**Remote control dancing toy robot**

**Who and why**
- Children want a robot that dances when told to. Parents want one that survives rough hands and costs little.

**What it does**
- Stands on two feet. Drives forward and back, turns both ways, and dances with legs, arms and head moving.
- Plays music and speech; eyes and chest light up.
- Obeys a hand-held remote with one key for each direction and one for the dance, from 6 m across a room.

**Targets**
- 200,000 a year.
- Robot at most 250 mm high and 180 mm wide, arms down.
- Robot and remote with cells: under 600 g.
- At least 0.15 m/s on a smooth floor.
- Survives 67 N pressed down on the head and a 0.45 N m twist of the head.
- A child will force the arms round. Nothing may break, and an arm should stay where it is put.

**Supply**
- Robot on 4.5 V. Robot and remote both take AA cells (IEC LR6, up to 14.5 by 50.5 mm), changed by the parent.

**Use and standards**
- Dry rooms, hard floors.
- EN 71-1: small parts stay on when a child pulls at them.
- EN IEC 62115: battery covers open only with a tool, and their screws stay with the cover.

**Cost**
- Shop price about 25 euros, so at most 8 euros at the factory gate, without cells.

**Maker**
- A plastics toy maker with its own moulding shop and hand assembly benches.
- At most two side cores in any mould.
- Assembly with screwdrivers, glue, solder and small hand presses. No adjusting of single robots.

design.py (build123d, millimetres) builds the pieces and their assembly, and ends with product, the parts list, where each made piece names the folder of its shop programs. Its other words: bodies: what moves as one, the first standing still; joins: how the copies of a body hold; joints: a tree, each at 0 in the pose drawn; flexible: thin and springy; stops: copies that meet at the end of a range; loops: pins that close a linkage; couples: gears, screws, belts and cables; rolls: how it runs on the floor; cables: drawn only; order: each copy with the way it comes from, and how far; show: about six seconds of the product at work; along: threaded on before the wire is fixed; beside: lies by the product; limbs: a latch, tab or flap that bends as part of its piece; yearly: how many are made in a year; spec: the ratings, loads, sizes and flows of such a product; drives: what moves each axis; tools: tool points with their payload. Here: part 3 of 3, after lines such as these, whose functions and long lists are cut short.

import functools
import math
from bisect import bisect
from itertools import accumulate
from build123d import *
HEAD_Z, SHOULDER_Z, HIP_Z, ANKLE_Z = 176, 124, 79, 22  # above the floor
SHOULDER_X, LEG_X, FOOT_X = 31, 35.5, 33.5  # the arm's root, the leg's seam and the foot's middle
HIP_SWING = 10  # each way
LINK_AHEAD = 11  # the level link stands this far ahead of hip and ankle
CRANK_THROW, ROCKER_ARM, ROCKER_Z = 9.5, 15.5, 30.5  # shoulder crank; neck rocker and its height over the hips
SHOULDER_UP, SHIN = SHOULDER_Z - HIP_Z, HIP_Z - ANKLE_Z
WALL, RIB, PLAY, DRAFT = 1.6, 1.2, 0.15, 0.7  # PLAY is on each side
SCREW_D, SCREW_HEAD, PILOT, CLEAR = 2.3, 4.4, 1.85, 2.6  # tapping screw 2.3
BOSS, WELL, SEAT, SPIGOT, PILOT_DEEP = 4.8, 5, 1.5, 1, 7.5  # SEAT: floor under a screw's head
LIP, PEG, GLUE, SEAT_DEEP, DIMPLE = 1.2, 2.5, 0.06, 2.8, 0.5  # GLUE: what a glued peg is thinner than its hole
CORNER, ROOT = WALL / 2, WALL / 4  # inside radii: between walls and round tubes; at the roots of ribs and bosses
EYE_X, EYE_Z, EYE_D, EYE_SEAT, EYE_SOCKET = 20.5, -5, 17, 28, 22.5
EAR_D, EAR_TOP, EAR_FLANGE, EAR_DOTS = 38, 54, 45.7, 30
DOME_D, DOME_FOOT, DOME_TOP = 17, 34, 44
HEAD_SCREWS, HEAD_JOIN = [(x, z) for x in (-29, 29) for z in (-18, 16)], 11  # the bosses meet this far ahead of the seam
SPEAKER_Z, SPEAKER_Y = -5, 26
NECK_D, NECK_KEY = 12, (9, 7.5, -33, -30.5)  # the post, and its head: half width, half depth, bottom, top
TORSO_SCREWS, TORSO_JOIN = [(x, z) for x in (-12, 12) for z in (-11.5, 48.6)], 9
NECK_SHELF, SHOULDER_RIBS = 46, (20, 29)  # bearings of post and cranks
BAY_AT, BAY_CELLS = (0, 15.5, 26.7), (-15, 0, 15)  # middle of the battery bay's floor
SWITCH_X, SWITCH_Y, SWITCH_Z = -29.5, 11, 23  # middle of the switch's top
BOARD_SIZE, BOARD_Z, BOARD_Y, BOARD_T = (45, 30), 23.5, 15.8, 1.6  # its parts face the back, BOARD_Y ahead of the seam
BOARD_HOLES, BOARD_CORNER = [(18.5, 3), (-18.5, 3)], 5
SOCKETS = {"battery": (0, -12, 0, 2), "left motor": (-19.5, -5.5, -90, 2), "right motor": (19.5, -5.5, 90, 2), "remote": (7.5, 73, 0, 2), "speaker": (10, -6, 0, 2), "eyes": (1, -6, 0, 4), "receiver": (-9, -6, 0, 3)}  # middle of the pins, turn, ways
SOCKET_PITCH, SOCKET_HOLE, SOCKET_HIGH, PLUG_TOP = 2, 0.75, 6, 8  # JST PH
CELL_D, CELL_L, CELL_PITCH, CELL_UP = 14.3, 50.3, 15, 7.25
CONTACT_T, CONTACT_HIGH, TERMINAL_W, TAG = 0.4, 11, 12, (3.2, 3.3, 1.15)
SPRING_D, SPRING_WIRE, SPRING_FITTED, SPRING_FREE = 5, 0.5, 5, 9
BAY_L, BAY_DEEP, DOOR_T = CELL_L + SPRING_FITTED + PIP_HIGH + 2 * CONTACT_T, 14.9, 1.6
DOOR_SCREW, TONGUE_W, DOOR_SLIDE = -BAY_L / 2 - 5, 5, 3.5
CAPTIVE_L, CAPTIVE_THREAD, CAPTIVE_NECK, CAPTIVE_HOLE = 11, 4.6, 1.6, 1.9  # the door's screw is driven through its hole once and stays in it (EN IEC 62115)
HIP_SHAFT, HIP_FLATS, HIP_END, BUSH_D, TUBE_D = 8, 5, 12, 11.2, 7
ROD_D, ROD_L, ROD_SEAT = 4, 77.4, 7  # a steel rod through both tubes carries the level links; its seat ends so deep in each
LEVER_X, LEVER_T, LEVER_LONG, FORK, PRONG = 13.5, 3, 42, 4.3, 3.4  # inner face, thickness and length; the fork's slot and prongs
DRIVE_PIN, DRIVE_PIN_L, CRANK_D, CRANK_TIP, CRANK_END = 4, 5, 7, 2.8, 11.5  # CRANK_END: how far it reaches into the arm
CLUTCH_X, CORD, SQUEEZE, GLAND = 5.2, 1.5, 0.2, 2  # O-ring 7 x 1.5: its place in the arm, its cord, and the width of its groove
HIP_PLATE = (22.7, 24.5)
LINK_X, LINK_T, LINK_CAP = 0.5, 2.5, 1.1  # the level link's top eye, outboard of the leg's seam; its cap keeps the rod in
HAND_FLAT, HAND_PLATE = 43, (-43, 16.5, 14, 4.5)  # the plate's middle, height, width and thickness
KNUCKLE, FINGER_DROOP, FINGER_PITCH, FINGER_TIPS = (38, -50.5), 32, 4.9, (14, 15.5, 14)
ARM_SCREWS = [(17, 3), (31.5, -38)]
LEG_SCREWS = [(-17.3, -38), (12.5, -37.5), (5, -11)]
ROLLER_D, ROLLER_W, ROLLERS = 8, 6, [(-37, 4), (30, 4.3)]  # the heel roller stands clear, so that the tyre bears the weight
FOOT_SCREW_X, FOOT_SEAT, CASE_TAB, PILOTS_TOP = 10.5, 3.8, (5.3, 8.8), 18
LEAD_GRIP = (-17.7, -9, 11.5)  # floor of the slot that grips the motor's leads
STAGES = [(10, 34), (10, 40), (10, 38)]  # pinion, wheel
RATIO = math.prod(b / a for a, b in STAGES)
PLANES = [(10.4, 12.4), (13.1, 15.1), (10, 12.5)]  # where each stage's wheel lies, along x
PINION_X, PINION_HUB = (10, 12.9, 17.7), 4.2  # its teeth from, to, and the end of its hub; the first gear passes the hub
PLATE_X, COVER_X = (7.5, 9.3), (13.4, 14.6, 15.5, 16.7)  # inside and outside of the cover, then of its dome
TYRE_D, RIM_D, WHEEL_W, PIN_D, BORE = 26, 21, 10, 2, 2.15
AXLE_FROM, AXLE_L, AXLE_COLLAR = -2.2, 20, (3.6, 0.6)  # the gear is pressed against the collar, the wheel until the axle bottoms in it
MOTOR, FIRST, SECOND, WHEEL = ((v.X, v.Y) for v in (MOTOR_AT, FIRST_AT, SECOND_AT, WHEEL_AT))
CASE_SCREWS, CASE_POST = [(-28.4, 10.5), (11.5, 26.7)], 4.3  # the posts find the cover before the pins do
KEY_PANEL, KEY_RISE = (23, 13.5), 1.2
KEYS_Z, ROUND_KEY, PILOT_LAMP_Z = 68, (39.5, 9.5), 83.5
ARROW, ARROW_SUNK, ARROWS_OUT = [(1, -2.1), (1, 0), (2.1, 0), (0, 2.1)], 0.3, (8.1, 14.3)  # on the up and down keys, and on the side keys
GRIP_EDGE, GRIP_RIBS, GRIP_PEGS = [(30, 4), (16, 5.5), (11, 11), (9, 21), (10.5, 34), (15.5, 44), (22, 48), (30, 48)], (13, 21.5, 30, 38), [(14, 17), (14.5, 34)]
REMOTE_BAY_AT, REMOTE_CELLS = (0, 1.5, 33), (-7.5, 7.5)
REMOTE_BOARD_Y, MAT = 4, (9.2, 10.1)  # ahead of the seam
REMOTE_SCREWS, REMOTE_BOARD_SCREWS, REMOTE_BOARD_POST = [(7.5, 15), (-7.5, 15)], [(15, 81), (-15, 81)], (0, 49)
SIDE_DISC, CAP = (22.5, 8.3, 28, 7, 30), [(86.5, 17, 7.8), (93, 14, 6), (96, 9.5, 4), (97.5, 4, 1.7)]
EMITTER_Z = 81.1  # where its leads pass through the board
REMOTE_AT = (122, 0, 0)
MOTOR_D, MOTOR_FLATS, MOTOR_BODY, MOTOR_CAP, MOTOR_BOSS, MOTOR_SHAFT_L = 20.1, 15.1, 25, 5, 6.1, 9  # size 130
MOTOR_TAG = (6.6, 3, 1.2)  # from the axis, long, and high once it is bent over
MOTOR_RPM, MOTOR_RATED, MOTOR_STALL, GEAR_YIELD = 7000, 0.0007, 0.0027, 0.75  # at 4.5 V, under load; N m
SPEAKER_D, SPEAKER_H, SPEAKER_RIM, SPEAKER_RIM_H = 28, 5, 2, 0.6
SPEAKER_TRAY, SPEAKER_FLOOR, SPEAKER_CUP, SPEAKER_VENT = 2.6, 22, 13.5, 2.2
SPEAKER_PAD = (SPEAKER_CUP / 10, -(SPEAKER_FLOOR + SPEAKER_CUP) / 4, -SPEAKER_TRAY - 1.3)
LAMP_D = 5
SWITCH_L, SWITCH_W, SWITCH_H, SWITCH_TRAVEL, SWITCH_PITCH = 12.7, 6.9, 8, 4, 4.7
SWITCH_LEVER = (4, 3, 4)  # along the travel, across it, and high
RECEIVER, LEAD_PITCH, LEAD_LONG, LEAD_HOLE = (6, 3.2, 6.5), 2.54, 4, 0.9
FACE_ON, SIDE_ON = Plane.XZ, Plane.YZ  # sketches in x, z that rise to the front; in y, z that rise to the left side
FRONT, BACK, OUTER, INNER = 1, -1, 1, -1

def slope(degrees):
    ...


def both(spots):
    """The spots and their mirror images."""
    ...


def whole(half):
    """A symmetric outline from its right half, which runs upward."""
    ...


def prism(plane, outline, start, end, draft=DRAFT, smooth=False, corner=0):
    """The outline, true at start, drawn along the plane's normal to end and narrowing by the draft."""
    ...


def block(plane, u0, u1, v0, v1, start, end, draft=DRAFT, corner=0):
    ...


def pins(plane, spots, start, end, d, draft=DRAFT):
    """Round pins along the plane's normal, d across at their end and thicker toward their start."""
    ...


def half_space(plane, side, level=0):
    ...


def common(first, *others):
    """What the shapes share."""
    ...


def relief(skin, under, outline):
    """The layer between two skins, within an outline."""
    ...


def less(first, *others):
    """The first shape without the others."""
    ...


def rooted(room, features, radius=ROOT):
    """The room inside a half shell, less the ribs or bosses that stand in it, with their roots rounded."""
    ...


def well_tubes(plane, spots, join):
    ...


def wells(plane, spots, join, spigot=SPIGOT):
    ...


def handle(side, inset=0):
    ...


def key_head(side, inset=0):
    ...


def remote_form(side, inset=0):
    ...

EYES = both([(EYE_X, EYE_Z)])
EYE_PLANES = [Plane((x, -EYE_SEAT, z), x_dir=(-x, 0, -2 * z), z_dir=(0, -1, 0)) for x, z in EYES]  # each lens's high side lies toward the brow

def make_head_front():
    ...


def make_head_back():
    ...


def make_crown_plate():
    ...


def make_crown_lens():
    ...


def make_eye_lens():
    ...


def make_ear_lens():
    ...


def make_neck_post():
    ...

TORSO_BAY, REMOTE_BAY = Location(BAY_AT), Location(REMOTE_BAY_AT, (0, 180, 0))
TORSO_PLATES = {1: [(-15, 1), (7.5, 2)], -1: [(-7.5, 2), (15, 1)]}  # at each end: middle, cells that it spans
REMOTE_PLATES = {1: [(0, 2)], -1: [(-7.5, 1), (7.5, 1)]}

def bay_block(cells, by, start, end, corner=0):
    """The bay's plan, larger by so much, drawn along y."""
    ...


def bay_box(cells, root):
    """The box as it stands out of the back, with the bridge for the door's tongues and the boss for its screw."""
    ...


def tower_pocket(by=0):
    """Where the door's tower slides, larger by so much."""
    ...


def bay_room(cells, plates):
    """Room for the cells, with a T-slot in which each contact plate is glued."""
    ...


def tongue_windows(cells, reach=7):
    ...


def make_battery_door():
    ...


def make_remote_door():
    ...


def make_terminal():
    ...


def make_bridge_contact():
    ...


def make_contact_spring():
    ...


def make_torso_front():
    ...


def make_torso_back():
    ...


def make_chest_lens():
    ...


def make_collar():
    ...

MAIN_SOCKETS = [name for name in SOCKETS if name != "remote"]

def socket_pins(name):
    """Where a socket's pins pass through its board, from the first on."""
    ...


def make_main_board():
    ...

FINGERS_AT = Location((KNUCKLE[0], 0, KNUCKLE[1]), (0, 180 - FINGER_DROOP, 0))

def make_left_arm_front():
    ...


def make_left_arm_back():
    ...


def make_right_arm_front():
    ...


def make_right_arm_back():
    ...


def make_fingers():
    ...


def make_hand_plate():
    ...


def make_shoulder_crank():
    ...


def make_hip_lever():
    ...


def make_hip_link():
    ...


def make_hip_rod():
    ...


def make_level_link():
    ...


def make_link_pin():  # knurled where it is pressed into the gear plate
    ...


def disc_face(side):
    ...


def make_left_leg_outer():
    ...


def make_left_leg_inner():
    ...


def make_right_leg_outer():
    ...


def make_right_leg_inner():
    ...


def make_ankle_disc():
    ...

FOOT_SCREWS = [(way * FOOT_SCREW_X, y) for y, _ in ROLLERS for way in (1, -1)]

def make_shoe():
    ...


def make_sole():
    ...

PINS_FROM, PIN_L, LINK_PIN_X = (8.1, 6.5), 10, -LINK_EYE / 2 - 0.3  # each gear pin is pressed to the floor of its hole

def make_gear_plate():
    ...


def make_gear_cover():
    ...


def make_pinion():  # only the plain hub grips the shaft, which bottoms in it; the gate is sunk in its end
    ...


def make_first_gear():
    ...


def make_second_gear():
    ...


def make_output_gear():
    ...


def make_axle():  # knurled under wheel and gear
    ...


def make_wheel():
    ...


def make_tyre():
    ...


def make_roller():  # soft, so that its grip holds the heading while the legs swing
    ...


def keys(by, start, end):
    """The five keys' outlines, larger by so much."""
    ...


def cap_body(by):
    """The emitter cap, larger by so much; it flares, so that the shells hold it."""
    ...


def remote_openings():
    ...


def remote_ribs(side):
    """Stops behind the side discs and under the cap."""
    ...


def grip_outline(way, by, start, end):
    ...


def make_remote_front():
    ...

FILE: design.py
def make_remote_back():
    board_back = REMOTE_BOARD_Y - BOARD_T
    on_bay, on_shell = well_tubes(FACE_ON, REMOTE_SCREWS, 5), well_tubes(FACE_ON, REMOTE_BOARD_SCREWS, board_back)
    room = rooted(remote_form(BACK, WALL), REMOTE_BAY * bay_block(REMOTE_CELLS, WALL, 18, -SEAT, 2))
    room = less(rooted(room, on_shell, CORNER), REMOTE_BAY * tower_pocket(RIB), remote_ribs(BACK))
    room = rooted(room, REMOTE_BAY * pins(FACE_ON, [(0, DOOR_SCREW)], -10, -3.3, BOSS)[0])
    with BuildPart() as shell:
        add(remote_form(BACK))
        add(REMOTE_BAY * bay_box(REMOTE_CELLS, 2))
        add(room, mode=Mode.SUBTRACT)
        add(less(on_shell, half_space(FACE_ON, BACK)))
        add(less(on_bay, half_space(FACE_ON, BACK)))
        fillet(shell.edges(Select.LAST).filter_by_position(Axis.Y, -0.1, 0.1), CORNER)
        add(remote_openings(), mode=Mode.SUBTRACT)
        add(REMOTE_BAY * tower_pocket(), mode=Mode.SUBTRACT)
        add(REMOTE_BAY * bay_room(REMOTE_CELLS, REMOTE_PLATES), mode=Mode.SUBTRACT)
        add([REMOTE_BAY * window for window in tongue_windows(REMOTE_CELLS)], mode=Mode.SUBTRACT)
        add(wells(FACE_ON, REMOTE_SCREWS, 5) + wells(FACE_ON, REMOTE_BOARD_SCREWS, board_back, 0), mode=Mode.SUBTRACT)
    return shell.part


@functools.cache
def make_left_grip():
    with BuildPart() as grip:
        add(relief(handle(FRONT, -1.1), handle(FRONT, 0.35), grip_outline(1, 0, 0, 17)))
        add(less([block(FACE_ON, 11.5 + abs(z - 21) ** 2 / 90, 30, z - 1.1, z + 1.1, 16, -1, 1, corner=0.7) for z in GRIP_RIBS], handle(FRONT, -0.6)), mode=Mode.SUBTRACT)
        add(common(pins(FACE_ON, GRIP_PEGS, 20, 8, PEG - GLUE, 0), handle(FRONT, -0.2)))
    return grip.part


def make_right_grip():
    return mirror(make_left_grip(), Plane.YZ)


def make_side_disc():
    start, big, stop, small, top = SIDE_DISC
    with BuildPart() as disc:
        with BuildSketch(Plane.XZ):
            with BuildLine():
                Polyline((small - 1.3, stop - start - 1), (big - 1.3, 0), (big, 0), (small, stop - start))
                RadiusArc((small, stop - start), (3, top - start - 0.7), -16)
                Polyline((3, top - start - 0.7), (2.6, top - start), (0, top - start), (0, top - start - 2), (small - 1.3, stop - start - 1))
            make_face()
        revolve(axis=Axis.Z)
    return disc.part


def make_emitter_cap():
    with BuildPart() as cap:
        add(cap_body(0))
        add(cap_body(-RIB), mode=Mode.SUBTRACT)
    return cap.part


def make_key_mat():
    (low, high), top = MAT, KEY_RISE + 0.4
    with BuildPart() as mat:
        add(common(keys(0, high - 0.2, 19), remote_form(FRONT, -top)))
        arrows = [[tuple(Vector(u, v + ARROWS_OUT[k % 2]).rotate(Axis.Z, 90 * k) + (0, KEYS_Z))[:2] for u, v in whole(ARROW)] for k in range(4)]
        add(less([prism(FACE_ON, arrow, 19, 12, 1) for arrow in arrows], key_head(FRONT, ARROW_SUNK - top)), mode=Mode.SUBTRACT)
        with BuildSketch(FACE_ON.offset(low)):  # the web and its feet
            with Locations((0, KEYS_Z)):
                SlotOverall(41, 24)
            with Locations((0, 46)):
                SlotOverall(26, 12, rotation=90)
            with Locations(REMOTE_BOARD_POST):
                Circle(BOSS / 2 + 0.15, mode=Mode.SUBTRACT)
        extrude(amount=high - low)
        add(pins(FACE_ON, both([(8.7, KEYS_Z + 9.8), (8.7, KEYS_Z - 9.8), (4.3, 45.8)]), low + 0.2, REMOTE_BOARD_Y, 2.2))
    return mat.part


REMOTE_BOARD = whole([(8.5, 33), (8.5, 53), (19.5, 57), (19.5, 83), (18.5, 84), (7.5, 84), (6.5, 86)])


def make_remote_board():
    with BuildPart() as board:
        with BuildSketch():
            Polygon(REMOTE_BOARD, align=None)
            with Locations(*REMOTE_BOARD_SCREWS, REMOTE_BOARD_POST):
                Circle(CLEAR / 2, mode=Mode.SUBTRACT)
            with Locations(socket_pins("remote")):
                Circle(SOCKET_HOLE / 2, mode=Mode.SUBTRACT)
            with Locations(both([(LEAD_PITCH / 2, EMITTER_Z)])):
                Circle(LEAD_HOLE / 2, mode=Mode.SUBTRACT)
        extrude(amount=BOARD_T)
    return board.part


# Bought parts

UP, DOWN = (Align.CENTER, Align.CENTER, Align.MIN), (Align.CENTER, Align.CENTER, Align.MAX)


def make_screw(long, neck=0):
    """With a neck, it is a captive screw with a blunt point."""
    r, head = SCREW_D / 2, SCREW_HEAD / 2
    shank = [(r - 0.4, -long), (r, 0.5 - long), (r, -neck), (CAPTIVE_NECK / 2, -neck), (CAPTIVE_NECK / 2, 0)] if neck else [(0.25, -long), (r, 1.84 - long), (r, 0)]
    with BuildPart() as screw:
        with BuildSketch(Plane.XZ):
            Polygon((0, -long), *shank, (head, 0), (head, 1.1), (1.45, 1.9), (0, 1.9), align=None)
        revolve(axis=Axis.Z)
        with Locations((0, 0, 1.9)):
            Box(2.4, 0.55, 2, mode=Mode.SUBTRACT)
            Box(0.55, 2.4, 2, mode=Mode.SUBTRACT)
    return screw.part


def make_pin(long):
    with BuildPart() as pin:
        Cylinder(PIN_D / 2, long, align=UP)
        chamfer(pin.edges().filter_by(GeomType.CIRCLE), 0.2)
    return pin.part


def make_clutch_ring():
    with BuildPart() as ring:
        Torus((CRANK_D + CORD) / 2, CORD / 2)
    return ring.part


def make_cell():
    with BuildPart() as cell:
        Cylinder(CELL_D / 2, CELL_L - 1.2, align=UP)
        fillet(cell.edges().filter_by(GeomType.CIRCLE), 0.45)
        Cylinder(2.55, CELL_L, align=UP)
    return cell.part


def make_motor():
    with BuildPart() as motor:
        for smaller, long in ((0, MOTOR_BODY - MOTOR_CAP), (1, MOTOR_BODY)):  # can and end cap
            with BuildSketch():
                Circle((MOTOR_D - smaller) / 2)
                Rectangle(MOTOR_D, MOTOR_FLATS - smaller, mode=Mode.INTERSECT)
            extrude(amount=-long)
        fillet(motor.faces().sort_by(Axis.Z)[-1].edges(), 0.9)
        Cylinder(MOTOR_BOSS / 2, 1.6, align=UP)
        Cylinder(PIN_D / 2 + 0.02, 5.2, mode=Mode.SUBTRACT)
        with Locations((0, 0, -MOTOR_BODY)):
            Cylinder(MOTOR_BOSS / 2, 1.5, align=DOWN)
        at, long, high = MOTOR_TAG
        for way in (1, -1):  # the tags are bent over before the leads are soldered on
            add(block(Plane.XY, way * (at - 0.2), way * (at + 0.2), -1, 1, -MOTOR_BODY, -MOTOR_BODY - high, 0))
            add(block(Plane.XY, way * (at + high - long), way * at, -1, 1, 0.4 - MOTOR_BODY - high, -MOTOR_BODY - high, 0))
    return motor.part


def make_motor_shaft():
    with BuildPart() as shaft:
        with Locations((0, 0, -2.5)):
            Cylinder(PIN_D / 2, MOTOR_SHAFT_L + 2.5, align=UP)
        chamfer(shaft.edges().group_by(Axis.Z)[-1], 0.2)
    return shaft.part


def make_speaker_basket():
    a, b, g = SPEAKER_D / 2 - SPEAKER_RIM - 0.8, SPEAKER_FLOOR / 2, -SPEAKER_RIM_H
    with BuildPart() as basket:
        with BuildSketch(Plane.XZ):  # 0.5 mm sheet, pressed to a tray with a flat rim
            with BuildLine():
                Polyline((0, -SPEAKER_TRAY), (b, -SPEAKER_TRAY), (a, g), (SPEAKER_D / 2, g), (SPEAKER_D / 2, g - 0.5), (a + 0.5, g - 0.5), (b + 0.4, -SPEAKER_TRAY - 0.5), (0, -SPEAKER_TRAY - 0.5), close=True)
            make_face()
        revolve(axis=Axis.Z)
        with PolarLocations((SPEAKER_CUP + SPEAKER_FLOOR) / 4, 6):
            Cylinder(SPEAKER_VENT / 2, 100, mode=Mode.SUBTRACT)
        with Locations((0, 0, -SPEAKER_H)):
            Cylinder(SPEAKER_CUP / 2, SPEAKER_H - SPEAKER_TRAY, align=UP)  # the magnet in its cup
        fillet(basket.edges().group_by(Axis.Z)[0], 0.5)
    return basket.part


def make_speaker_cone():
    a, g, c = SPEAKER_D / 2 - SPEAKER_RIM, -SPEAKER_RIM_H, SPEAKER_CUP * 0.36
    roll, low = 0.07 * SPEAKER_D, -SPEAKER_TRAY + 0.6
    with BuildPart() as cone:
        with BuildSketch(Plane.XZ):  # rim, roll, cone and dome: one curve drawn twice, 0.25 mm apart
            with BuildLine():
                for up in (0, 0.25):
                    Line((a - 0.02, g + up), (a - 0.8, g + up))
                    ThreePointArc((a - 0.8, g + up), (a - 0.8 - roll / 2, g + up + 0.1 * roll), (a - 0.8 - roll, g + up))
                    Line((a - 0.8 - roll, g + up), (c, low + up))
                    ThreePointArc((c, low + up), (c / 2, low + up + 0.19 * c), (0, low + up + 0.25 * c))
                Line((a - 0.02, g), (a - 0.02, g + 0.25))
                Line((0, low + 0.25 * c), (0, low + 0.25 * c + 0.25))
            make_face()
        revolve(axis=Axis.Z)
    return cone.part


def make_speaker_gasket():
    with BuildPart() as gasket:
        Cylinder(SPEAKER_D / 2, SPEAKER_RIM_H, align=DOWN)
        Cylinder(SPEAKER_D / 2 - SPEAKER_RIM, SPEAKER_RIM_H, align=DOWN, mode=Mode.SUBTRACT)
    return gasket.part


def make_speaker_terminals():
    wide, (x, y, z) = (SPEAKER_FLOOR - SPEAKER_CUP) / 2 - 0.6, SPEAKER_PAD
    with BuildPart() as terminals:
        with Locations((0, y, -SPEAKER_TRAY - 0.5)):
            Box(SPEAKER_CUP * 0.38, wide, 0.6, align=DOWN)
        with Locations((-x, y, z), (x, y, z)):
            Cylinder(min(wide, SPEAKER_CUP * 0.2) * 0.4, 0.2, align=UP)  # solder
    return terminals.part


def make_lamp():
    r = LAMP_D / 2
    with BuildPart() as lamp:
        Cylinder(r, 8.6, align=UP)
        fillet(lamp.edges().group_by(Axis.Z)[-1], r - 0.1)
        Cylinder(r + 0.4, 1, align=UP)
        with GridLocations(LEAD_PITCH, 0, 2, 1):
            Box(0.5, 0.5, LEAD_LONG, align=DOWN)
    return lamp.part


def make_emitter():
    with BuildPart() as emitter:
        add(make_lamp())
        with Locations(*((x, -0.25, -LEAD_LONG) for x in (-LEAD_PITCH / 2, LEAD_PITCH / 2))):  # its leads are bent into the board
            Box(0.5, 5.6, 0.5, align=(Align.CENTER, Align.MIN, Align.MIN))
    return emitter.part


def plug_body(ways, tight=0):
    """What of a plug lies in its socket, with the key that lets it in one way only."""
    long = (ways - 1) * SOCKET_PITCH
    return [block(Plane.XY, -long / 2 - 1.4 + tight, long / 2 + 1.4 - tight, -1.2 + tight, 2.3 - tight, 1.7, SOCKET_HIGH, 0), block(Plane.XY, -long / 2 + 0.5, long / 2 - 0.5, -1.7, -1, 2.5, SOCKET_HIGH, 0)]


def make_socket(ways):
    with BuildPart() as socket:
        with Locations((0, 0.55)):
            Box(ways * SOCKET_PITCH + 1.9, 4.5, SOCKET_HIGH, align=UP)
        add(plug_body(ways, 0.03), mode=Mode.SUBTRACT)
        with Locations((0, 0, 1.2)), GridLocations(SOCKET_PITCH, 0, ways, 1):
            Box(0.5, 0.5, 8)
    return socket.part


def make_plug(ways):
    with BuildPart() as plug:
        add(plug_body(ways))
        with Locations((0, 0.55, SOCKET_HIGH)):
            Box(ways * SOCKET_PITCH + 1.8, 4.5, PLUG_TOP - SOCKET_HIGH, align=UP)
        with GridLocations(SOCKET_PITCH, 0, ways, 1):
            Box(0.5, 0.5, 5.4, align=UP, mode=Mode.SUBTRACT)
    return plug.part


def make_receiver():
    with BuildPart() as receiver:
        Box(*RECEIVER, align=UP)
        with Locations((0, -RECEIVER[1] / 2, 4)):
            Sphere(1.8)
        with GridLocations(LEAD_PITCH, 0, 3, 1):
            Box(0.5, 0.4, LEAD_LONG, align=DOWN)
    return receiver.part


def make_switch():
    with BuildPart() as switch:
        with Locations((0, 0, SWITCH_H / 2)):
            Box(SWITCH_L - 0.4, SWITCH_W - 0.4, SWITCH_H)  # base
            with Locations((0, 0, 0.4)):
                Box(SWITCH_L, SWITCH_W, SWITCH_H - 0.8)  # steel frame folded round it
            with Locations((0, 0, SWITCH_H / 2)):
                Box(SWITCH_LEVER[0] + SWITCH_TRAVEL + 0.2, SWITCH_LEVER[1] + 0.2, 2, mode=Mode.SUBTRACT)
        with Locations((0, 0, -1.2)), GridLocations(SWITCH_PITCH, 0, 3, 1):
            Box(1.2, 0.4, 4)
    return switch.part


def make_switch_lever():
    with BuildPart() as lever:
        with Locations((-SWITCH_TRAVEL / 2, 0, SWITCH_H - 0.95)):
            Box(*SWITCH_LEVER[:2], SWITCH_LEVER[2] + 0.95, align=UP)
    return lever.part

# Places

SIDES = {"left": 1, "right": -1}

TORSO, HEAD, REMOTE = Location((0, 0, HIP_Z)), Location((0, 0, HEAD_Z)), Location(REMOTE_AT)
ARMS, LEGS, FEET = ([Location((way * x, 0, z)) for way in SIDES.values()] for x, z in ((SHOULDER_X, SHOULDER_Z), (LEG_X, HIP_Z), (FOOT_X, 0)))
ABOUT_Z, ABOUT_Y = ([Location(), Location((0, 0, 0), turn)] for turn in ((0, 0, 180), (0, 180, 0)))  # a left piece, turned to serve on the right
X, Y, Z = Vector(1, 0, 0), Vector(0, 1, 0), Vector(0, 0, 1)


def facing(at, z_dir, x_dir=None):
    return Plane(at, x_dir=x_dir, z_dir=z_dir).location


def on_axle(x, at, turn=0, way=1):
    """In a foot: along x or against it from there, with the first tooth at that angle."""
    return facing((x, *at), way * X, Y.rotate(Axis.X, turn))


def from_behind(spots, join, spigot=SPIGOT):
    return [facing((x, SEAT + spigot - join, z), Y) for x, z in spots]


def gear_turns():
    """The angle at which each wheel meshes with the pinion before it."""
    turns = [0]
    for (pinion, wheel), a, b in zip(STAGES, (MOTOR, FIRST, SECOND), (FIRST, SECOND, WHEEL)):
        line = math.degrees(math.atan2(b[1] - a[1], b[0] - a[0]))
        turns.append(line + 180 + 180 / wheel - (turns[-1] - line) * pinion / wheel)
    return turns


def plates(bay, rows, count):
    return [bay * facing((x, 0, way * BAY_L / 2), -way * Z, -way * X) for way, row in rows.items() for x, spans in row if spans == count]


def cells(bay, row, up):
    """Each cell's minus end; they point up and down in turn."""
    return [bay * facing((x, CELL_UP, -up * (-1) ** k * (BAY_L / 2 - CONTACT_T - SPRING_FITTED)), up * (-1) ** k * Z) for k, x in enumerate(row)]


TURNS = gear_turns()
BAYS = [TORSO * TORSO_BAY, REMOTE * REMOTE_BAY]
CELLS = cells(BAYS[0], BAY_CELLS, 1) + cells(BAYS[1], REMOTE_CELLS, -1)
TERMINALS, BRIDGES = (plates(BAYS[0], TORSO_PLATES, count) + plates(BAYS[1], REMOTE_PLATES, count) for count in (1, 2))
MAIN_BOARD = TORSO * facing((0, -BOARD_Y - BOARD_T, BOARD_Z), Y, -X)
REMOTE_PCB = REMOTE * FACE_ON.offset(REMOTE_BOARD_Y - BOARD_T).location
SWITCH = TORSO * facing((SWITCH_X, SWITCH_Y - SWITCH_H, SWITCH_Z), Y, -Z)
SPEAKER = HEAD * facing((0, SPEAKER_Y, SPEAKER_Z), Y, -X)
LAMPS = [HEAD * facing((x, 1 - EYE_SOCKET, z), -Y, X) for x, z in EYES]
RECEIVER_AT = HEAD * Location((0, -RECEIVER[1] / 2, DOME_FOOT + 0.3))
PLUGS = {name: (MAIN_BOARD * Location((x, y, BOARD_T), (0, 0, turn)) if name in MAIN_SOCKETS else REMOTE_PCB * Location((x, y, 0), (0, 180, 0))) for name, (x, y, turn, _) in SOCKETS.items()}
PAIR_PLUGS = [place for name, place in PLUGS.items() if SOCKETS[name][3] == 2]

if __name__ == "__main__":
    short_screw, screw, long_screw, door_screw = make_screw(6.5), make_screw(8), make_screw(10), make_screw(CAPTIVE_L, CAPTIVE_L - CAPTIVE_THREAD)
    eye_lens, ear_lens, crank, fingers, hand_plate = make_eye_lens(), make_ear_lens(), make_shoulder_crank(), make_fingers(), make_hand_plate()
    hip_lever, hip_link, level_link, link_pin, ankle_disc = make_hip_lever(), make_hip_link(), make_level_link(), make_link_pin(), make_ankle_disc()
    shoe, sole, gear_plate, gear_cover, roller = make_shoe(), make_sole(), make_gear_plate(), make_gear_cover(), make_roller()
    pinion, first_gear, second_gear, output_gear = make_pinion(), make_first_gear(), make_second_gear(), make_output_gear()
    axle, wheel, tyre, gear_pin, roller_pin = make_axle(), make_wheel(), make_tyre(), make_pin(PIN_L), make_pin(12)
    motor, motor_shaft, lamp, cell, side_disc = make_motor(), make_motor_shaft(), make_lamp(), make_cell(), make_side_disc()
    terminal, bridge_contact, contact_spring = make_terminal(), make_bridge_contact(), make_contact_spring()
    socket, plug, clutch_ring = make_socket(2), make_plug(2), make_clutch_ring()
    ways = list(SIDES.values())
    assembly = Compound(children=[
        TORSO * make_torso_front(),  # Torso front-1
        TORSO * make_torso_back(),  # Torso back-1
        TORSO * make_chest_lens(),  # Chest lens-1
        TORSO * make_collar(),  # Collar-1
        MAIN_BOARD * make_main_board(),  # Main board-1
        *[place * socket for place in PAIR_PLUGS],  # Socket
        *[place * plug for place in PAIR_PLUGS],  # Plug
        PLUGS["eyes"] * make_socket(SOCKETS["eyes"][3]),  # Head socket-1
        PLUGS["eyes"] * make_plug(SOCKETS["eyes"][3]),  # Head plug-1
        PLUGS["receiver"] * make_socket(SOCKETS["receiver"][3]),  # Receiver socket-1
        PLUGS["receiver"] * make_plug(SOCKETS["receiver"][3]),  # Receiver plug-1
        SWITCH * make_switch(),  # Switch-1
        SWITCH * make_switch_lever(),  # Switch lever-1
        BAYS[0] * make_battery_door(),  # Battery door-1
        *[place * terminal for place in TERMINALS],  # Terminal
        *[place * bridge_contact for place in BRIDGES],  # Bridge contact
        *[place * Pos(0, 0, -SPRING_FITTED) * contact_spring for place in CELLS],  # Contact spring
        *[place * cell for place in CELLS],  # Cell
        *[TORSO * place * screw for place in from_behind(TORSO_SCREWS, TORSO_JOIN)],  # Torso screw
        *[MAIN_BOARD * Pos(x, y, BOARD_T) * short_screw for x, y in BOARD_HOLES],  # Board screw
        *[bay * facing((0, BAY_DEEP + DOOR_T, DOOR_SCREW), Y) * door_screw for bay in BAYS],  # Door screw
        TORSO * make_neck_post(),  # Neck post-1
        HEAD * make_head_front(),  # Head front-1
        HEAD * make_head_back(),  # Head back-1
        HEAD * make_crown_plate(),  # Crown plate-1
        HEAD * Pos(0, 0, DOME_FOOT) * make_crown_lens(),  # Crown lens-1
        RECEIVER_AT * make_receiver(),  # Receiver-1
        SPEAKER * make_speaker_basket(),  # Speaker basket-1
        SPEAKER * make_speaker_cone(),  # Speaker cone-1
        SPEAKER * make_speaker_gasket(),  # Speaker gasket-1
        SPEAKER * make_speaker_terminals(),  # Speaker terminals-1
        *[HEAD * plane.location * eye_lens for plane in EYE_PLANES],  # Eye lens
        *[place * lamp for place in LAMPS],  # Eye lamp
        *[HEAD * facing((way * EAR_FLANGE, 0, 0), way * X) * ear_lens for way in ways],  # Ear lens
        *[HEAD * place * screw for place in from_behind(HEAD_SCREWS, HEAD_JOIN)],  # Head screw
        ARMS[0] * make_left_arm_front(),  # Left arm front-1
        ARMS[0] * make_left_arm_back(),  # Left arm back-1
        ARMS[1] * make_right_arm_front(),  # Right arm front-1
        ARMS[1] * make_right_arm_back(),  # Right arm back-1
        *[arm * turn * crank for arm, turn in zip(ARMS, ABOUT_Z)],  # Shoulder crank
        *[arm * facing((way * CLUTCH_X, 0, 0), X) * clutch_ring for arm, way in zip(ARMS, ways)],  # Clutch ring
        *[arm * turn * FINGERS_AT * fingers for arm, turn in zip(ARMS, ABOUT_Z)],  # Fingers
        *[arm * turn * Pos(HAND_FLAT, 0, HAND_PLATE[0]) * hand_plate for arm, turn in zip(ARMS, ABOUT_Z)],  # Hand plate
        *[arm * place * screw for arm, way in zip(ARMS, ways) for place in from_behind([(way * x, z) for x, z in ARM_SCREWS], 0)],  # Arm screw
        LEGS[0] * make_left_leg_outer(),  # Left leg outer-1
        LEGS[0] * make_left_leg_inner(),  # Left leg inner-1
        LEGS[1] * make_right_leg_outer(),  # Right leg outer-1
        LEGS[1] * make_right_leg_inner(),  # Right leg inner-1
        *[TORSO * turn * Pos(HIP_PLATE[0], 0, 0) * hip_link for turn in ABOUT_Y],  # Hip link
        TORSO * facing((-ROD_L / 2, -LINK_AHEAD, 0), X) * make_hip_rod(),  # Hip rod-1
        *[TORSO * turn * Pos(LEVER_X, 0, 0) * hip_lever for turn in ABOUT_Z],  # Hip lever
        *[TORSO * facing((way * (HIP_END - SEAT), 0, 0), -way * X) * short_screw for way in ways],  # Lever screw
        *[leg * Pos(way * (LINK_X + LINK_T), -LINK_AHEAD, 0) * turn * level_link for leg, way, turn in zip(LEGS, ways, ABOUT_Z)],  # Level link
        *[leg * facing((way * disc_face(side), 0, -SHIN), way * side * X) * ankle_disc for leg, way in zip(LEGS, ways) for side in (OUTER, INNER)],  # Ankle disc
        *[leg * facing((-way * (SPIGOT + SEAT), y, z), -way * X) * screw for leg, way in zip(LEGS, ways) for y, z in LEG_SCREWS],  # Leg screw
        *[foot * shoe for foot in FEET],  # Shoe
        *[foot * sole for foot in FEET],  # Sole
        *[foot * facing((x, y, FOOT_SEAT), -Z) * long_screw for foot in FEET for x, y in FOOT_SCREWS],  # Foot screw
        *[foot * on_axle(0, at) * roller for foot in FEET for at in ROLLERS],  # Roller
        *[foot * on_axle(-6, at) * roller_pin for foot in FEET for at in ROLLERS],  # Roller pin
        *[foot * gear_plate for foot in FEET],  # Gear plate
        *[foot * gear_cover for foot in FEET],  # Gear cover
        *[foot * on_axle(LINK_PIN_X, (-LINK_AHEAD, ANKLE_Z)) * link_pin for foot in FEET],  # Link pin
        *[foot * on_axle(COVER_X[1], at) * short_screw for foot in FEET for at in CASE_SCREWS],  # Case screw
        *[foot * on_axle(PLATE_X[0], MOTOR) * motor for foot in FEET],  # Motor
        *[foot * on_axle(PLATE_X[0], MOTOR) * motor_shaft for foot in FEET],  # Motor shaft
        *[foot * on_axle(PINION_X[0], MOTOR) * pinion for foot in FEET],  # Pinion
        *[foot * on_axle(PLANES[0][0], FIRST, TURNS[1]) * first_gear for foot in FEET],  # First gear
        *[foot * on_axle(PLANES[1][1], SECOND, TURNS[2], -1) * second_gear for foot in FEET],  # Second gear
        *[foot * on_axle(PLANES[2][0], WHEEL, TURNS[3]) * output_gear for foot in FEET],  # Output gear
        *[foot * on_axle(x, at) * gear_pin for foot in FEET for x, at in zip(PINS_FROM, (FIRST, SECOND))],  # Gear pin
        *[foot * on_axle(AXLE_FROM, WHEEL) * axle for foot in FEET],  # Axle
        *[foot * facing((WHEEL_W / 2, *WHEEL), -X) * wheel for foot in FEET],  # Wheel
        *[foot * facing((WHEEL_W / 2 - RIB, *WHEEL), -X) * tyre for foot in FEET],  # Tyre
        REMOTE * make_remote_front(),  # Remote front-1
        REMOTE * make_remote_back(),  # Remote back-1
        REMOTE * make_left_grip(),  # Left grip-1
        REMOTE * make_right_grip(),  # Right grip-1
        REMOTE * make_key_mat(),  # Key mat-1
        REMOTE * make_emitter_cap(),  # Emitter cap-1
        *[REMOTE * facing((way * SIDE_DISC[0], 0, KEYS_Z), way * X) * side_disc for way in ways],  # Side disc
        REMOTE_PCB * make_remote_board(),  # Remote board-1
        REMOTE_PCB * facing((0, EMITTER_Z + LEAD_LONG - 0.25, -3), Y, -X) * make_emitter(),  # Emitter-1
        BAYS[1] * make_remote_door(),  # Remote door-1
        *[REMOTE * place * screw for place in from_behind(REMOTE_SCREWS, 5) + from_behind(REMOTE_BOARD_SCREWS, REMOTE_BOARD_Y - BOARD_T, 0)],  # Remote screw
        REMOTE * facing((REMOTE_BOARD_POST[0], BOARD_T - REMOTE_BOARD_Y, REMOTE_BOARD_POST[1]), Y) * short_screw,  # Board screw-3
    ])


# The product

WHITE, BLACK, RED, SILVER, GREY = "white plastic", "black plastic", "#d8141e plastic", "#8c8c90 paint", "#9a9da0 plastic"
MOULDED = {
    ("ABS", WHITE): "Head front, Head back, Torso front, Torso back, Battery door, Left arm front, Left arm back, Right arm front, Right arm back, Fingers, Left leg outer, Left leg inner, Right leg outer, Right leg inner, Hip link, Remote front, Remote back, Remote door",
    ("ABS", BLACK): "Crown plate, Collar, Hand plate, Ankle disc, Shoe, Sole",
    ("ABS", SILVER): "Left grip, Right grip, Side disc",
    ("PS", "translucent " + RED): "Eye lens, Ear lens, Crown lens, Chest lens",
    ("PC", "#3a3a40 plastic"): "Emitter cap",  # dyed so that it passes infrared
    ("acetal (POM)", WHITE): "Shoulder crank, Hip lever, Level link, Pinion, First gear, Second gear, Output gear, Wheel",
    ("acetal (POM)", BLACK): "Neck post, Gear plate, Gear cover",
    ("TPE", "black rubber"): "Tyre, Roller",
    ("silicone", GREY): "Key mat",
}
MADE = {**MOULDED, ("steel DC01", "nickel"): "Terminal, Bridge contact", ("stainless steel 304", "nickel"): "Contact spring", ("cold-heading steel C10C", "nickel"): "Axle, Link pin", ("steel C45", "nickel"): "Hip rod", ("FR4", "green"): "Main board, Remote board"}
SCREWS = {6.5: "Board screw, Lever screw, Case screw", 8: "Torso screw, Head screw, Arm screw, Leg screw, Remote screw", 10: "Foot screw"}
MOTOR_NAME = "small brushed DC motor 130, 6 V, 12500 rpm, tags bent over"  # 9400 rpm on 4.5 V
SWITCH_NAME = "slide switch SPDT, 12.7 x 6.9, 4 mm travel, lever 4"  # 3 A
SPEAKER_NAME, SPEAKER_PARTS = "small loudspeaker 28 x 5, 8 ohm, 0.5 W", [f"Speaker {part}-1" for part in ("basket", "cone", "gasket", "terminals")]


def copies(name, *numbers):
    return [f"{name}-{number}" for number in numbers]


def share(name, side, each):
    """The copies that belong to the left (1) or right (2) side."""
    return copies(name, *range((side - 1) * each + 1, side * each + 1))


def point(place, *at):
    return list((place * Location(at)).position)


def put(what, way=None, travel=None, **more):
    return {"put": [what] if isinstance(what, str) else what, **({"from": list(way), "travel": travel} if travel else {}), **more}


def group(name, *steps):
    return {"group": name, "steps": list(steps)}


def hinge(name, on, at, axis=X, swing=None, moves=None, **more):
    return {"name": name, "type": "hinge", "on": on, "moves": moves or name, "at": at, "axis": list(axis), **({"range": [-swing, swing]} if swing else {}), **more}


ARM_SWING = round(math.degrees(math.asin(SHOULDER_UP / CRANK_THROW * math.sin(math.radians(HIP_SWING)))) - HIP_SWING + 0.5)
ARM_TURN = (-134, 131)  # by hand, against the clutch, until the guard begins to rub on the socket's rim; there is no hard stop
NECK_SWING = round(math.degrees(math.asin(ROCKER_Z * slope(HIP_SWING) / ROCKER_ARM)) + 0.5)
bodies = {"torso": ["Torso front-1"], "switch": ["Switch lever-1"]}
bodies["head"] = ["Neck post-1", "Head front-1", "Head back-1", "Crown plate-1", "Crown lens-1", "Receiver-1", *SPEAKER_PARTS, *copies("Eye lens", 1, 2), *copies("Eye lamp", 1, 2), *copies("Ear lens", 1, 2), *copies("Head screw", 1, 2, 3, 4)]
joints = [{"name": "switch", "type": "slide", "on": "torso", "moves": "switch", "at": point(SWITCH, 0, 0, SWITCH_H / 2), "axis": [0, 0, 1], "range": [-SWITCH_TRAVEL, 0], "holds_by": ["Switch lever-1", "Switch-1"]}]
GLUED = {"Chest lens": "Torso front", "Collar": "Torso front", "Crown lens": "Crown plate", "Receiver": "Crown lens", "Speaker gasket": "Head back", "Left grip": "Remote front", "Right grip": "Remote front"}
joins = [[f"{piece}-1", f"{seat}-1", "glue"] for piece, seat in GLUED.items()]
joins += [[f"Contact spring-{k}", plate, "solder"] for k, plate in enumerate(["Bridge contact-2", "Bridge contact-1", "Terminal-2", "Bridge contact-3", "Terminal-4"], 1)]
joins += [[plate, "Torso back-1" if k < 3 else "Remote back-1", "glue"] for name, count in (("Terminal", 4), ("Bridge contact", 3)) for k, plate in enumerate(copies(name, *range(1, count + 1)), 1)]
loops, couples, stops, drives, limbs_built = [], [], [], [], []
for k, (side, way) in enumerate(SIDES.items(), 1):
    arm, leg, foot, title, out = ARMS[k - 1], LEGS[k - 1], FEET[k - 1], side.title(), way * X
    own = lambda *names: [f"{name}-{k}" for name in names]
    rollers, roller_pins = share("Roller", k, 2), share("Roller pin", k, 2)
    bodies |= {
        f"{side} arm": [f"{title} arm front-1", f"{title} arm back-1", *own("Fingers", "Hand plate"), *share("Arm screw", k, 2)],
        f"{side} crank": own("Shoulder crank", "Clutch ring"),
        f"{side} leg": [f"{title} leg outer-1", f"{title} leg inner-1", *own("Hip lever", "Lever screw"), *share("Ankle disc", k, 2), *share("Leg screw", k, 3)],
        f"{side} link": own("Level link"),
        f"{side} foot": [*own("Sole", "Shoe", "Gear plate", "Gear cover", "Motor", "Link pin"), *share("Foot screw", k, 4), *roller_pins, *share("Case screw", k, 2), *share("Gear pin", k, 2)],
        f"{side} wheel": own("Axle", "Wheel", "Tyre", "Output gear"),
        f"{side} second gear": own("Second gear"),
        f"{side} first gear": own("First gear"),
        f"{side} rotor": own("Motor shaft", "Pinion"),
        f"{side} toe roller": rollers[:1],
        f"{side} heel roller": rollers[1:],
    }
    joints += [  # all are plain bearings, greased; the clutch ring is left dry
        hinge(f"{side} hip", "torso", point(leg, 0, 0, 0), X, HIP_SWING, f"{side} leg", holds_by="load"),  # the driven feet move it, and at rest their gearing and tyres hold it
        hinge(f"{side} ankle", f"{side} leg", point(foot, 0, 0, ANKLE_Z), X, HIP_SWING, f"{side} foot"),
        hinge(f"{side} link", "torso", point(leg, way * (LINK_X + LINK_T / 2), -LINK_AHEAD, 0), X, HIP_SWING),
        hinge(f"{side} shoulder", "torso", point(arm, 0, 0, 0), X, ARM_SWING, f"{side} crank"),
        hinge(f"{side} clutch", f"{side} crank", point(arm, way * CLUTCH_X, 0, 0), moves=f"{side} arm", range=list(ARM_TURN), holds_by=[f"Clutch ring-{k}", f"{title} arm front-1"]),  # slips at about 60 mN m
        *(hinge(f"{side} {name}", f"{side} foot", point(foot, x, *at)) for name, x, at in (("wheel", PLATE_X[0], WHEEL), ("second gear", PLANES[1][1], SECOND), ("first gear", PLANES[0][1], FIRST), ("rotor", PLATE_X[0], MOTOR), ("toe roller", 0, ROLLERS[0]), ("heel roller", 0, ROLLERS[1]))),
    ]
    loops += [
        {"between": [f"{side} link", f"{side} foot"], "at": point(foot, 0, -LINK_AHEAD, ANKLE_Z), "axis": list(X)},
        {"between": [f"{side} leg", f"{side} crank"], "type": "slot", "at": [way * (LEVER_X + LEVER_T / 2), 0, SHOULDER_Z - CRANK_THROW], "axis": list(X), "along": list(Z)},
    ]
    chain = [("rotor", "Pinion"), ("first gear", "First gear"), ("second gear", "Second gear"), ("wheel", "Output gear")]
    couples += [{"follows": f"{side} {fast}", "drive": f"{side} {slow}", "ratio": -large / small, "between": own(fast_gear, slow_gear)} for (fast, fast_gear), (slow, slow_gear), (small, large) in zip(chain, chain[1:], STAGES)][::-1]
    stops += [{"joint": f"{side} hip", "at": end, "between": [f"{title} leg inner-1", f"Hip link-{k}"]} for end in (-HIP_SWING, HIP_SWING)]
    stops += [{"joint": f"{side} clutch", "at": end, "between": [f"{title} arm {half}-1", f"Torso {half}-1"]} for end, half in zip(ARM_TURN, ("back", "front"))]
    drives.append({"joint": f"{side} wheel", "by": own("Motor", "Motor shaft"), "rated": round(MOTOR_RATED * RATIO * GEAR_YIELD, 3), "peak": round(MOTOR_STALL * RATIO * GEAR_YIELD, 3), "speed": round(MOTOR_RPM * 6 / RATIO), "brake": False})
    joins += [[*own(a, b), "press"] for a, b in (("Pinion", "Motor shaft"), ("Output gear", "Axle"), ("Wheel", "Axle"), ("Link pin", "Gear plate"))]
    joins += [[pin, f"Gear plate-{k}", "press"] for pin in share("Gear pin", k, 2)]
    joins += [[*own("Tyre", "Wheel"), "press"]]  # it is stretched on
    joins += [[disc, f"{title} leg {half}-1", "glue"] for disc, half in zip(share("Ankle disc", k, 2), ("outer", "inner"))]
    joins += [[f"Eye lens-{k}", "Head front-1", "glue"], [f"Eye lamp-{k}", "Head front-1", "glue"]]
    limbs_built += [
        group(f"{side} axle", put(own("Axle")), put(own("Output gear"), X, 10)),
        group(f"{side} road wheel", put(own("Wheel")), put(own("Tyre"), -X, 15)),
        group(f"{side} drive", put(own("Gear plate")), put(own("Motor", "Motor shaft"), -X, 25), put(own("Pinion"), X, 12), put(share("Gear pin", k, 2), X, 12), put(own("First gear"), X, 15), put(f"@{side} axle", X, 25), put(own("Second gear"), X, 15), put(own("Gear cover"), X, 15), put(share("Case screw", k, 2), X, 12), put(f"@{side} road wheel", -X, 30), put(own("Level link"), -X, 30), put(own("Link pin"), -X, 30)),
        *(group(f"{side} {end} roller", put(pin), put(one, X, 12)) for end, pin, one in zip(("toe", "heel"), roller_pins, rollers)),
        group(f"{side} foot", put(own("Sole")), put(f"@{side} toe roller", Z, 15), put(f"@{side} heel roller", Z, 15), put(f"@{side} drive", Z, 35), put(own("Shoe"), Z, 90), put(share("Foot screw", k, 4), -Z, 15)),
        group(f"{side} leg", put(f"@{side} foot"), put(f"{title} leg inner-1", -out, 35), put(f"{title} leg outer-1", out, 35), put(share("Leg screw", k, 3), -out, 35), *(put(disc, half * out, 10) for disc, half in zip(share("Ankle disc", k, 2), (OUTER, INNER))), put(own("Hip link"), -out, 30), put(own("Hip lever"), -out, 10), put(own("Lever screw"), -out, 12)),
        group(f"{side} crank", put(own("Shoulder crank")), put(own("Clutch ring"), out, 10)),
        group(f"{side} arm", put(f"{title} arm front-1"), put(f"@{side} crank", Y, 20), put(own("Fingers", "Hand plate"), Y, 20), put(f"{title} arm back-1", Y, 20), put(share("Arm screw", k, 2), Y, 25)),
    ]
joints.append(hinge("neck", "torso", [0, 0, HIP_Z + NECK_SHELF], Z, NECK_SWING, "head"))
ROCKER_RATIO = 1.02 * ROCKER_Z / ROCKER_ARM  # each ball of the rocker slides in a fork, so the ratio wanders by 2% over the swing
couples += [{"follows": "neck", "drive": "left hip", "ratio": -ROCKER_RATIO, "between": ["Neck post-1", "Hip lever-1"]}, {"follows": "right hip", "drive": "neck", "ratio": 1 / ROCKER_RATIO, "between": ["Hip lever-2", "Neck post-1"]}]
BOARD_SOCKETS, BOARD_PLUGS = ([*copies(kind.title(), 1, 2, 3, 5), f"Head {kind}-1", f"Receiver {kind}-1"] for kind in ("socket", "plug"))
joins += [[part, "Main board-1", "solder"] for part in BOARD_SOCKETS] + [[part, "Remote board-1", "solder"] for part in ("Socket-4", "Emitter-1")]
joins += [[*pair, "press"] for pair in (*zip(BOARD_PLUGS, BOARD_SOCKETS), ("Plug-4", "Socket-4"))]  # held by their contacts and detent ribs
SPRUNG = {plate: spring for spring, plate, how in joins if how == "solder" and spring.startswith("Contact")}
KEY_ROCK = 4.5
KEY_LIMBS = {  # from and to in x, then in z; the root; the way from there to the key
    "right key": ((8.3, 21), (KEYS_Z - 12, KEYS_Z + 12), (8.3, KEYS_Z), X),
    "left key": ((-21, -8.3), (KEYS_Z - 12, KEYS_Z + 12), (-8.3, KEYS_Z), -X),
    "forward key": ((-7.5, 7.5), (KEYS_Z + 2, KEYS_Z + 13), (0, KEYS_Z + 2), Z),
    "back key": ((-7.5, 7.5), (KEYS_Z - 11.5, KEYS_Z - 2), (0, KEYS_Z - 2), -Z),
    "dance key": ((-7, 7), (32, 44.5), (0, 44.5), -Z),
}


def key(name, xs, zs, root, way):
    box = [[x, y, z] for x, y, z in zip(xs, (-20, 0.05 - MAT[0]), zs)]
    return {"name": name, "of": "Key mat-1", "box": box, "at": point(REMOTE, root[0], -sum(MAT) / 2, root[1]), "axis": list(way.cross(Y)), "range": [0, KEY_ROCK]}


def lead(d, colour, *runs):
    """A wire through runs of points, each run with its body and the place that it is measured from."""
    stations = [(body, Vector(point(place, *at))) for body, place, *points in runs for at in points]
    spots = [at for _, at in stations]
    steps = [(b - a).normalized() for a, b in zip(spots, spots[1:])]
    ways = [(a + b).normalized() for a, b in zip(steps[:1] + steps, steps + steps[-1:])]
    return {"d": d, "finish": f"{colour} plastic", "through": [[body, [round(v, 2) for v in at], [round(v, 2) for v in way]] for (body, at), way in zip(stations, ways)]}


def dance(lean):
    """The wheels run against each other. Each carries its foot as far as it rolls, and the feet swing legs, arms and head."""
    step = SHIN * math.sin(math.radians(lean * HIP_SWING))
    rolled = {f"{side} wheel": round(math.degrees(-way * step / (TYRE_D / 2)), 1) for side, way in SIDES.items()}
    return {"move": {**rolled, "left hip": lean * HIP_SWING}, "seconds": 0.6 if lean else 0.3}


def from_plug(name, pin):
    x = ((SOCKETS[name][3] + 1) / 2 - pin) * SOCKET_PITCH
    return "torso", PLUGS[name], (x, 0, PLUG_TOP), (x, 0, PLUG_TOP + 2.5)


def motor_lead(k, side, way, far):
    """From the plug through the notch under the chest, down the leg and round the motor to its near or far tag."""
    gap, (y, z), tag, reach = 1.1 * far, MOTOR, PLATE_X[0] - MOTOR_BODY - MOTOR_TAG[2], MOTOR_TAG[0] - 0.8
    down = [(way * 22.5, 0.5 + gap, 16 + gap), (way * 29, 2.2 + gap, 14.3), (way * 32, 2.2 + gap, 10.5)]
    leg = [(-way * 3.2, 2 + gap, 5), (-way * 3, gap - 1.6, -9), (-way * 3, gap - 1, -22)]
    grip = [(LEAD_GRIP[0], LEAD_GRIP[1] + along, LEAD_GRIP[2] + 0.7 + gap) for along in (1.5, -1)]  # a dab of hot glue holds them in the slot
    foot = [(-11, gap - 1.5, 37), (-13, -0.5 - gap, 25), (-16, -2 - gap, 15.5 + gap), *grip]
    last = [(tag, y + 6, z + 3.3), (tag, y - 1, z + 4.2), (tag, y - reach, z + 0.8)] if far else [(tag, y + reach, z + 0.3)]
    return lead(0.9, "blue" if far else "yellow", from_plug(f"{side} motor", 1 + (far == (way < 0))), ("torso", TORSO, *down), (f"{side} leg", LEGS[k], *leg), (f"{side} foot", FEET[k], *foot, *last))


def head_lead(k, name, pin, colour, bends, place, x, y, z):
    """The k-th of nine leads in the neck post, from a pin of that plug to a lead or pad, which it meets along that part's axis."""
    u, v = 1.1 * (k // 3 - 1), 1.1 * (k % 3 - 1)
    neck = ("torso", TORSO, (2.5 * u, v + 0.3, ROCKER_Z - 9), (u, v, ROCKER_Z - 1))
    return lead(0.7, colour, from_plug(name, pin), neck, ("head", HEAD, (u, v, NECK_KEY[3] + 3), *((a + u, b + v, c) for a, b, c in bends)), ("head", place, (x, y, z - 5), (x, y, z)))


# One rail, 4.5 V from three AA cells, 0.7 A at work and 1.8 A with both motors stalled: plus terminal, switch, battery plug J1, fuse F1; minus terminal, J1.
# Left and right motor, 0.27 A each and 0.75 A stalled: a bridge of four switches each (4 A), with a gate pin for every switch, fuses F2 and F3, plugs J2 and J3, a pair of leads down each leg.
# The fuses reset themselves. The controller ramps the motors over 0.2 s and lets them coast, so that the toe rollers stay down.
# To dance, it runs the wheels against each other: the toe rollers hold the heading with 35 mN m, and the linkage asks about 10.
# Run on, the legs meet their stops and the robot turns; a timed half stroke back from the stop then centres legs, arms and head.
# Nine leads through the neck post: eye lamps (transistor Q10) on plug J4, receiver on J5, speaker (voice chip U3 with 170 s of songs and speech, output stage Q13 to Q16) on J6.
# The receiver has the pins of the 1838 type; seen at its lens, leads down, from the left: output (green, J5.3), ground (black, J5.2), supply (red, J5.1).
# Lamps, receiver and speaker are soldered to their own leads and tried at the bench, before they go into the head.
# The chest lamp stands on the main board. Remote: 3 V from two AA cells, 0.1 A at most, to its plug J1 and fuse F1.
# The leads to each back shell have a loop, so that it can be lifted off and unplugged.
TAG_Y, TAG_Z, SWITCH_PIN, TIP = TAG[2] - TAG[1] - 0.4, BAY_L / 2 - CONTACT_T / 2, -2.2, 0.5 - LEAD_LONG
cables = [
    lead(1.1, "red", ("torso", BAYS[0], (BAY_CELLS[0], TAG_Y, TAG_Z)), ("torso", TORSO, (-19, 10.5, 53.5), (-24, 9.5, 49), (-24, 7, 37), (-24.6, 2.4, 30.5)), ("torso", SWITCH, (-SWITCH_PITCH, -0.2, SWITCH_PIN))),
    lead(1.1, "red", from_plug("battery", 1), ("torso", TORSO, (-2.3, 1, 11.3), (-5, 5.8, 6), (-5.2, 6.2, -4), (-6.5, 9, -8), (-8, 12, -3.5), (-8.3, 12.2, 8), (-11.5, 11.8, 15), (-19, 10, 19), (-24.3, 2.6, 22.5)), ("torso", SWITCH, (0, -0.2, SWITCH_PIN))),
    lead(1.1, "black", from_plug("battery", 2), ("torso", TORSO, (2.3, 1, 11.3), (5, 5.8, 6), (5.2, 6.2, -4), (5.6, 9, -8), (7, 12, -4.5), (10.5, 12.4, -2)), ("torso", BAYS[0], (BAY_CELLS[2], TAG_Y, -TAG_Z))),
    *(motor_lead(k, side, way, far) for k, (side, way) in enumerate(SIDES.items()) for far in (False, True)),
    *(head_lead(1 + pin, "eyes", pin, colour, [(way * 9, -2, -12)], lamp, x * LEAD_PITCH, 0, TIP) for lamp, way, pair in zip(LAMPS, (1, -1), ((4, 3), (1, 2))) for pin, colour, x in zip(pair, ("red", "black"), (way / 2, -way / 2))),
    *(head_lead(5 + pin, "receiver", pin, colour, [(2 - pin, 5, 2)], RECEIVER_AT, (2 - pin) * LEAD_PITCH, 0, TIP) for pin, colour in enumerate(("red", "black", "green"), 1)),
    *(head_lead(pin - 1, "speaker", pin, "white", [(-way * 5, 5, -19), (-way * 17, 5, -8), (-way * 14, 7, 5), (-way * 6, 8, -6)], SPEAKER, way * SPEAKER_PAD[0], *SPEAKER_PAD[1:]) for pin, way in ((1, 1), (2, -1))),
    lead(0.8, "red", from_plug("remote", 1), ("torso", REMOTE, (5, 12, 75.5), (-5, 11.5, 76), (-11, 7.5, 73.5), (-6.5, 2.5, 71.5), (2, 1.2, 69.5), (7, -0.7, 65.5)), ("torso", BAYS[1], (REMOTE_CELLS[0], TAG_Y, -TAG_Z))),
    lead(0.8, "black", from_plug("remote", 2), ("torso", REMOTE, (10.5, 11.6, 71.5), (16.5, 9, 69.5), (15, 4, 66.5), (5, 3.3, 66), (-3, 1.8, 67), (-7, -0.6, 64.6)), ("torso", BAYS[1], (REMOTE_CELLS[1], TAG_Y, -TAG_Z))),
]

product = {
    "name": "Dancing toy robot with infrared remote",
    "yearly": 200000,
    "pieces": {
        **{name: {"folder": name.lower().replace(" ", "_"), "material": material, "finish": finish} for (material, finish), names in MADE.items() for name in names.split(", ")},
        **{name: {"bought": f"TAPPING {SCREW_D}x{long}"} for long, names in SCREWS.items() for name in names.split(", ")},
        "Door screw": {"bought": f"captive tapping screw {SCREW_D} x {CAPTIVE_L}, pan head, waisted", "material": "steel", "finish": "zinc steel", "grams": 0.4, "threads": [{"male": True, "d": SCREW_D, "pitch": -0.9, "from": [0, 0, CAPTIVE_THREAD - CAPTIVE_L], "to": [0, 0, -CAPTIVE_L]}]},
        "Gear pin": {"bought": f"ISO2338 {PIN_D}x{PIN_L}"},
        "Roller pin": {"bought": f"ISO2338 {PIN_D}x12"},
        "Clutch ring": {"bought": f"ORING {CRANK_D}x{CORD}"},
        "Cell": {"bought": "CELL AA", "grams": 23},
        "Eye lamp": {"bought": "LED 5", "finish": "clear"},
        "Emitter": {"bought": "infrared LED 5 mm, 940 nm, leads bent", "material": "epoxy", "finish": "clear", "grams": 0.3},
        **{name: {"bought": f"JST PH {kind}", "material": "nylon", "finish": WHITE, "grams": grams} for name, kind, grams in (("Socket", "header B2B-PH-K", 0.15), ("Plug", "plug PHR-2 with contacts", 0.15), ("Head socket", "header B4B-PH-K", 0.27), ("Head plug", "plug PHR-4 with contacts", 0.28), ("Receiver socket", "header B3B-PH-K", 0.21), ("Receiver plug", "plug PHR-3 with contacts", 0.22))},
        "Motor": {"bought": MOTOR_NAME, "material": "steel", "finish": "zinc steel", "grams": 16.6},
        "Motor shaft": {"bought": MOTOR_NAME, "material": "steel", "finish": "steel", "grams": 0.3},
        "Speaker basket": {"bought": SPEAKER_NAME, "material": "zinc steel", "finish": "zinc steel", "grams": 5.2},
        "Speaker cone": {"bought": SPEAKER_NAME, "material": "paper or polyester film", "finish": "black", "grams": 0.16, "flexible": True},
        "Speaker gasket": {"bought": SPEAKER_NAME, "material": "grey board", "finish": "grey", "grams": 0.08},
        "Speaker terminals": {"bought": SPEAKER_NAME, "material": "epoxy board with solder pads", "finish": "green", "grams": 0.03},
        "Receiver": {"bought": "infrared receiver 38 kHz, 2.7 to 5.5 V, three leads", "material": "epoxy", "finish": BLACK, "grams": 0.4},
        "Switch": {"bought": SWITCH_NAME, "material": "steel", "finish": "zinc steel", "grams": 1.5},
        "Switch lever": {"bought": SWITCH_NAME, "material": "pom", "finish": RED, "grams": 0.3},
    },
    "bodies": bodies,
    "joins": joins,
    "joints": joints,
    "stops": stops,
    "loops": loops,
    "limbs": [key(name, *sizes) for name, sizes in KEY_LIMBS.items()],
    "couples": couples,
    "drives": drives,
    "tools": [{"on": f"Fingers-{k}", "at": point(arm * turn * FINGERS_AT, FINGER_TIPS[1], 0, 0), "payload_kg": 0} for k, (arm, turn) in enumerate(zip(ARMS, ABOUT_Z), 1)],  # the hands carry nothing
    "cables": cables,
    "rolls": {"along": [0, -1, 0], "wheels": [[f"{side} {name}", copy] for k, side in enumerate(SIDES, 1) for name, copy in (("wheel", f"Tyre-{k}"), ("toe roller", f"Roller-{2 * k - 1}"))]},
    "beside": ["Remote front-1", "Remote back-1"],

    "order": [
        *limbs_built,
        *(group(plate, put(plate), put(spring, Z if plate == "Bridge contact-2" or plate in ("Terminal-2", "Bridge contact-3") else -Z, 10)) for plate, spring in SPRUNG.items()),
        group("main board", put("Main board-1"), put(BOARD_SOCKETS, Y, 8)),
        group("remote board", put("Remote board-1"), put(["Socket-4", "Emitter-1"], Y, 8)),
        group("chest", put("Torso front-1"), put(["Chest lens-1", "Collar-1"], -Y, 30), put("@main board", Y, 35), put(copies("Board screw", 1, 2), Y, 35)),
        group("back", put("Torso back-1"), put("Terminal-1", Y, 25), *(put(f"@{plate}", Y, 25) for plate in ("Terminal-2", "Bridge contact-1", "Bridge contact-2")), put(["Switch-1", "Switch lever-1"], -Y, 35)),
        group("crown", put("Crown lens-1"), put("Receiver-1", -Z, 15), put("Crown plate-1", Z, 25)),
        group("face", put("Head front-1"), put(copies("Eye lamp", 1, 2), Y, 35), put(copies("Eye lens", 1, 2), -Y, 15)),
        group("nape", put("Head back-1"), put(SPEAKER_PARTS, -Y, 45)),
        group("head", put("Neck post-1"), put("@face", -Y, 30), put(copies("Ear lens", 1, 2), Y, 30), put("@crown", Y, 40), put("@nape", Y, 50), put(copies("Head screw", 1, 2, 3, 4), Y, 55)),  # the leads go into the post's slot before the nape closes
        group("remote back", put("Remote back-1"), put("Terminal-3", Y, 25), put("@Terminal-4", Y, 25), put("@Bridge contact-3", Y, 25)),
        group("remote", put("Remote front-1"), put(["Left grip-1", "Right grip-1"], -Y, 20), put("Key mat-1", Y, 25), put(["@remote board", "Emitter cap-1"], Y, 20), put(["Board screw-3", "Plug-4", *copies("Side disc", 1, 2)], Y, 20), put("@remote back", Y, 25), put(copies("Remote screw", 1, 2, 3, 4), Y, 35), put(copies("Cell", 4, 5), Y, 25), put("Remote door-1", path=[[0, 0, DOOR_SLIDE], [0, 10, 0]]), put("Door screw-2", Y, 15)),
        put("@left leg"),  # legs, head and arms lie in a nest until the torso is shut round them
        put("Hip rod-1", -X, 45),
        put("@head", -X, 20),
        put("@right leg", -X, 40),
        put("@left arm", X, 40),
        put("@right arm", -X, 40),
        put("@chest", -Y, 60),
        put(BOARD_PLUGS, Y, 30),
        put("@back", Y, 50),
        put(copies("Torso screw", 1, 2, 3, 4), Y, 50),
        put(copies("Cell", 1, 2, 3), Y, 25),
        put("Battery door-1", path=[[0, 0, -DOOR_SLIDE], [0, 10, 0]]),
        put("Door screw-1", Y, 15),
        put("@remote", X, 30),
    ],
    "show": [
        {"move": {"dance key": KEY_ROCK}, "seconds": 0.3},
        {"move": {"dance key": 0}, "seconds": 0.2},
        {"light": True, "seconds": 0.4},
        *(dance(lean) for lean in (-1, 1, -1, 1, 0)),
        {"move": {"roll": 120}, "seconds": 1},
        {"move": {"roll": 0}, "seconds": 1},
        *(dance(lean) for lean in (-1, 0)),
    ],
    "spec": {
        "grams": 470,  # an estimate: robot 315, remote 40, five cells 115
        "volts": 4.5,  # the robot's; the remote has 3
        "size": [None, None, 220],
        "loads": [{"on": "Head front-1", "newtons": 67, "way": [0, 0, -1]}, {"joint": "neck", "newton_metres": 0.45}],  # a child's push and twist, as toys are tried
    },
}
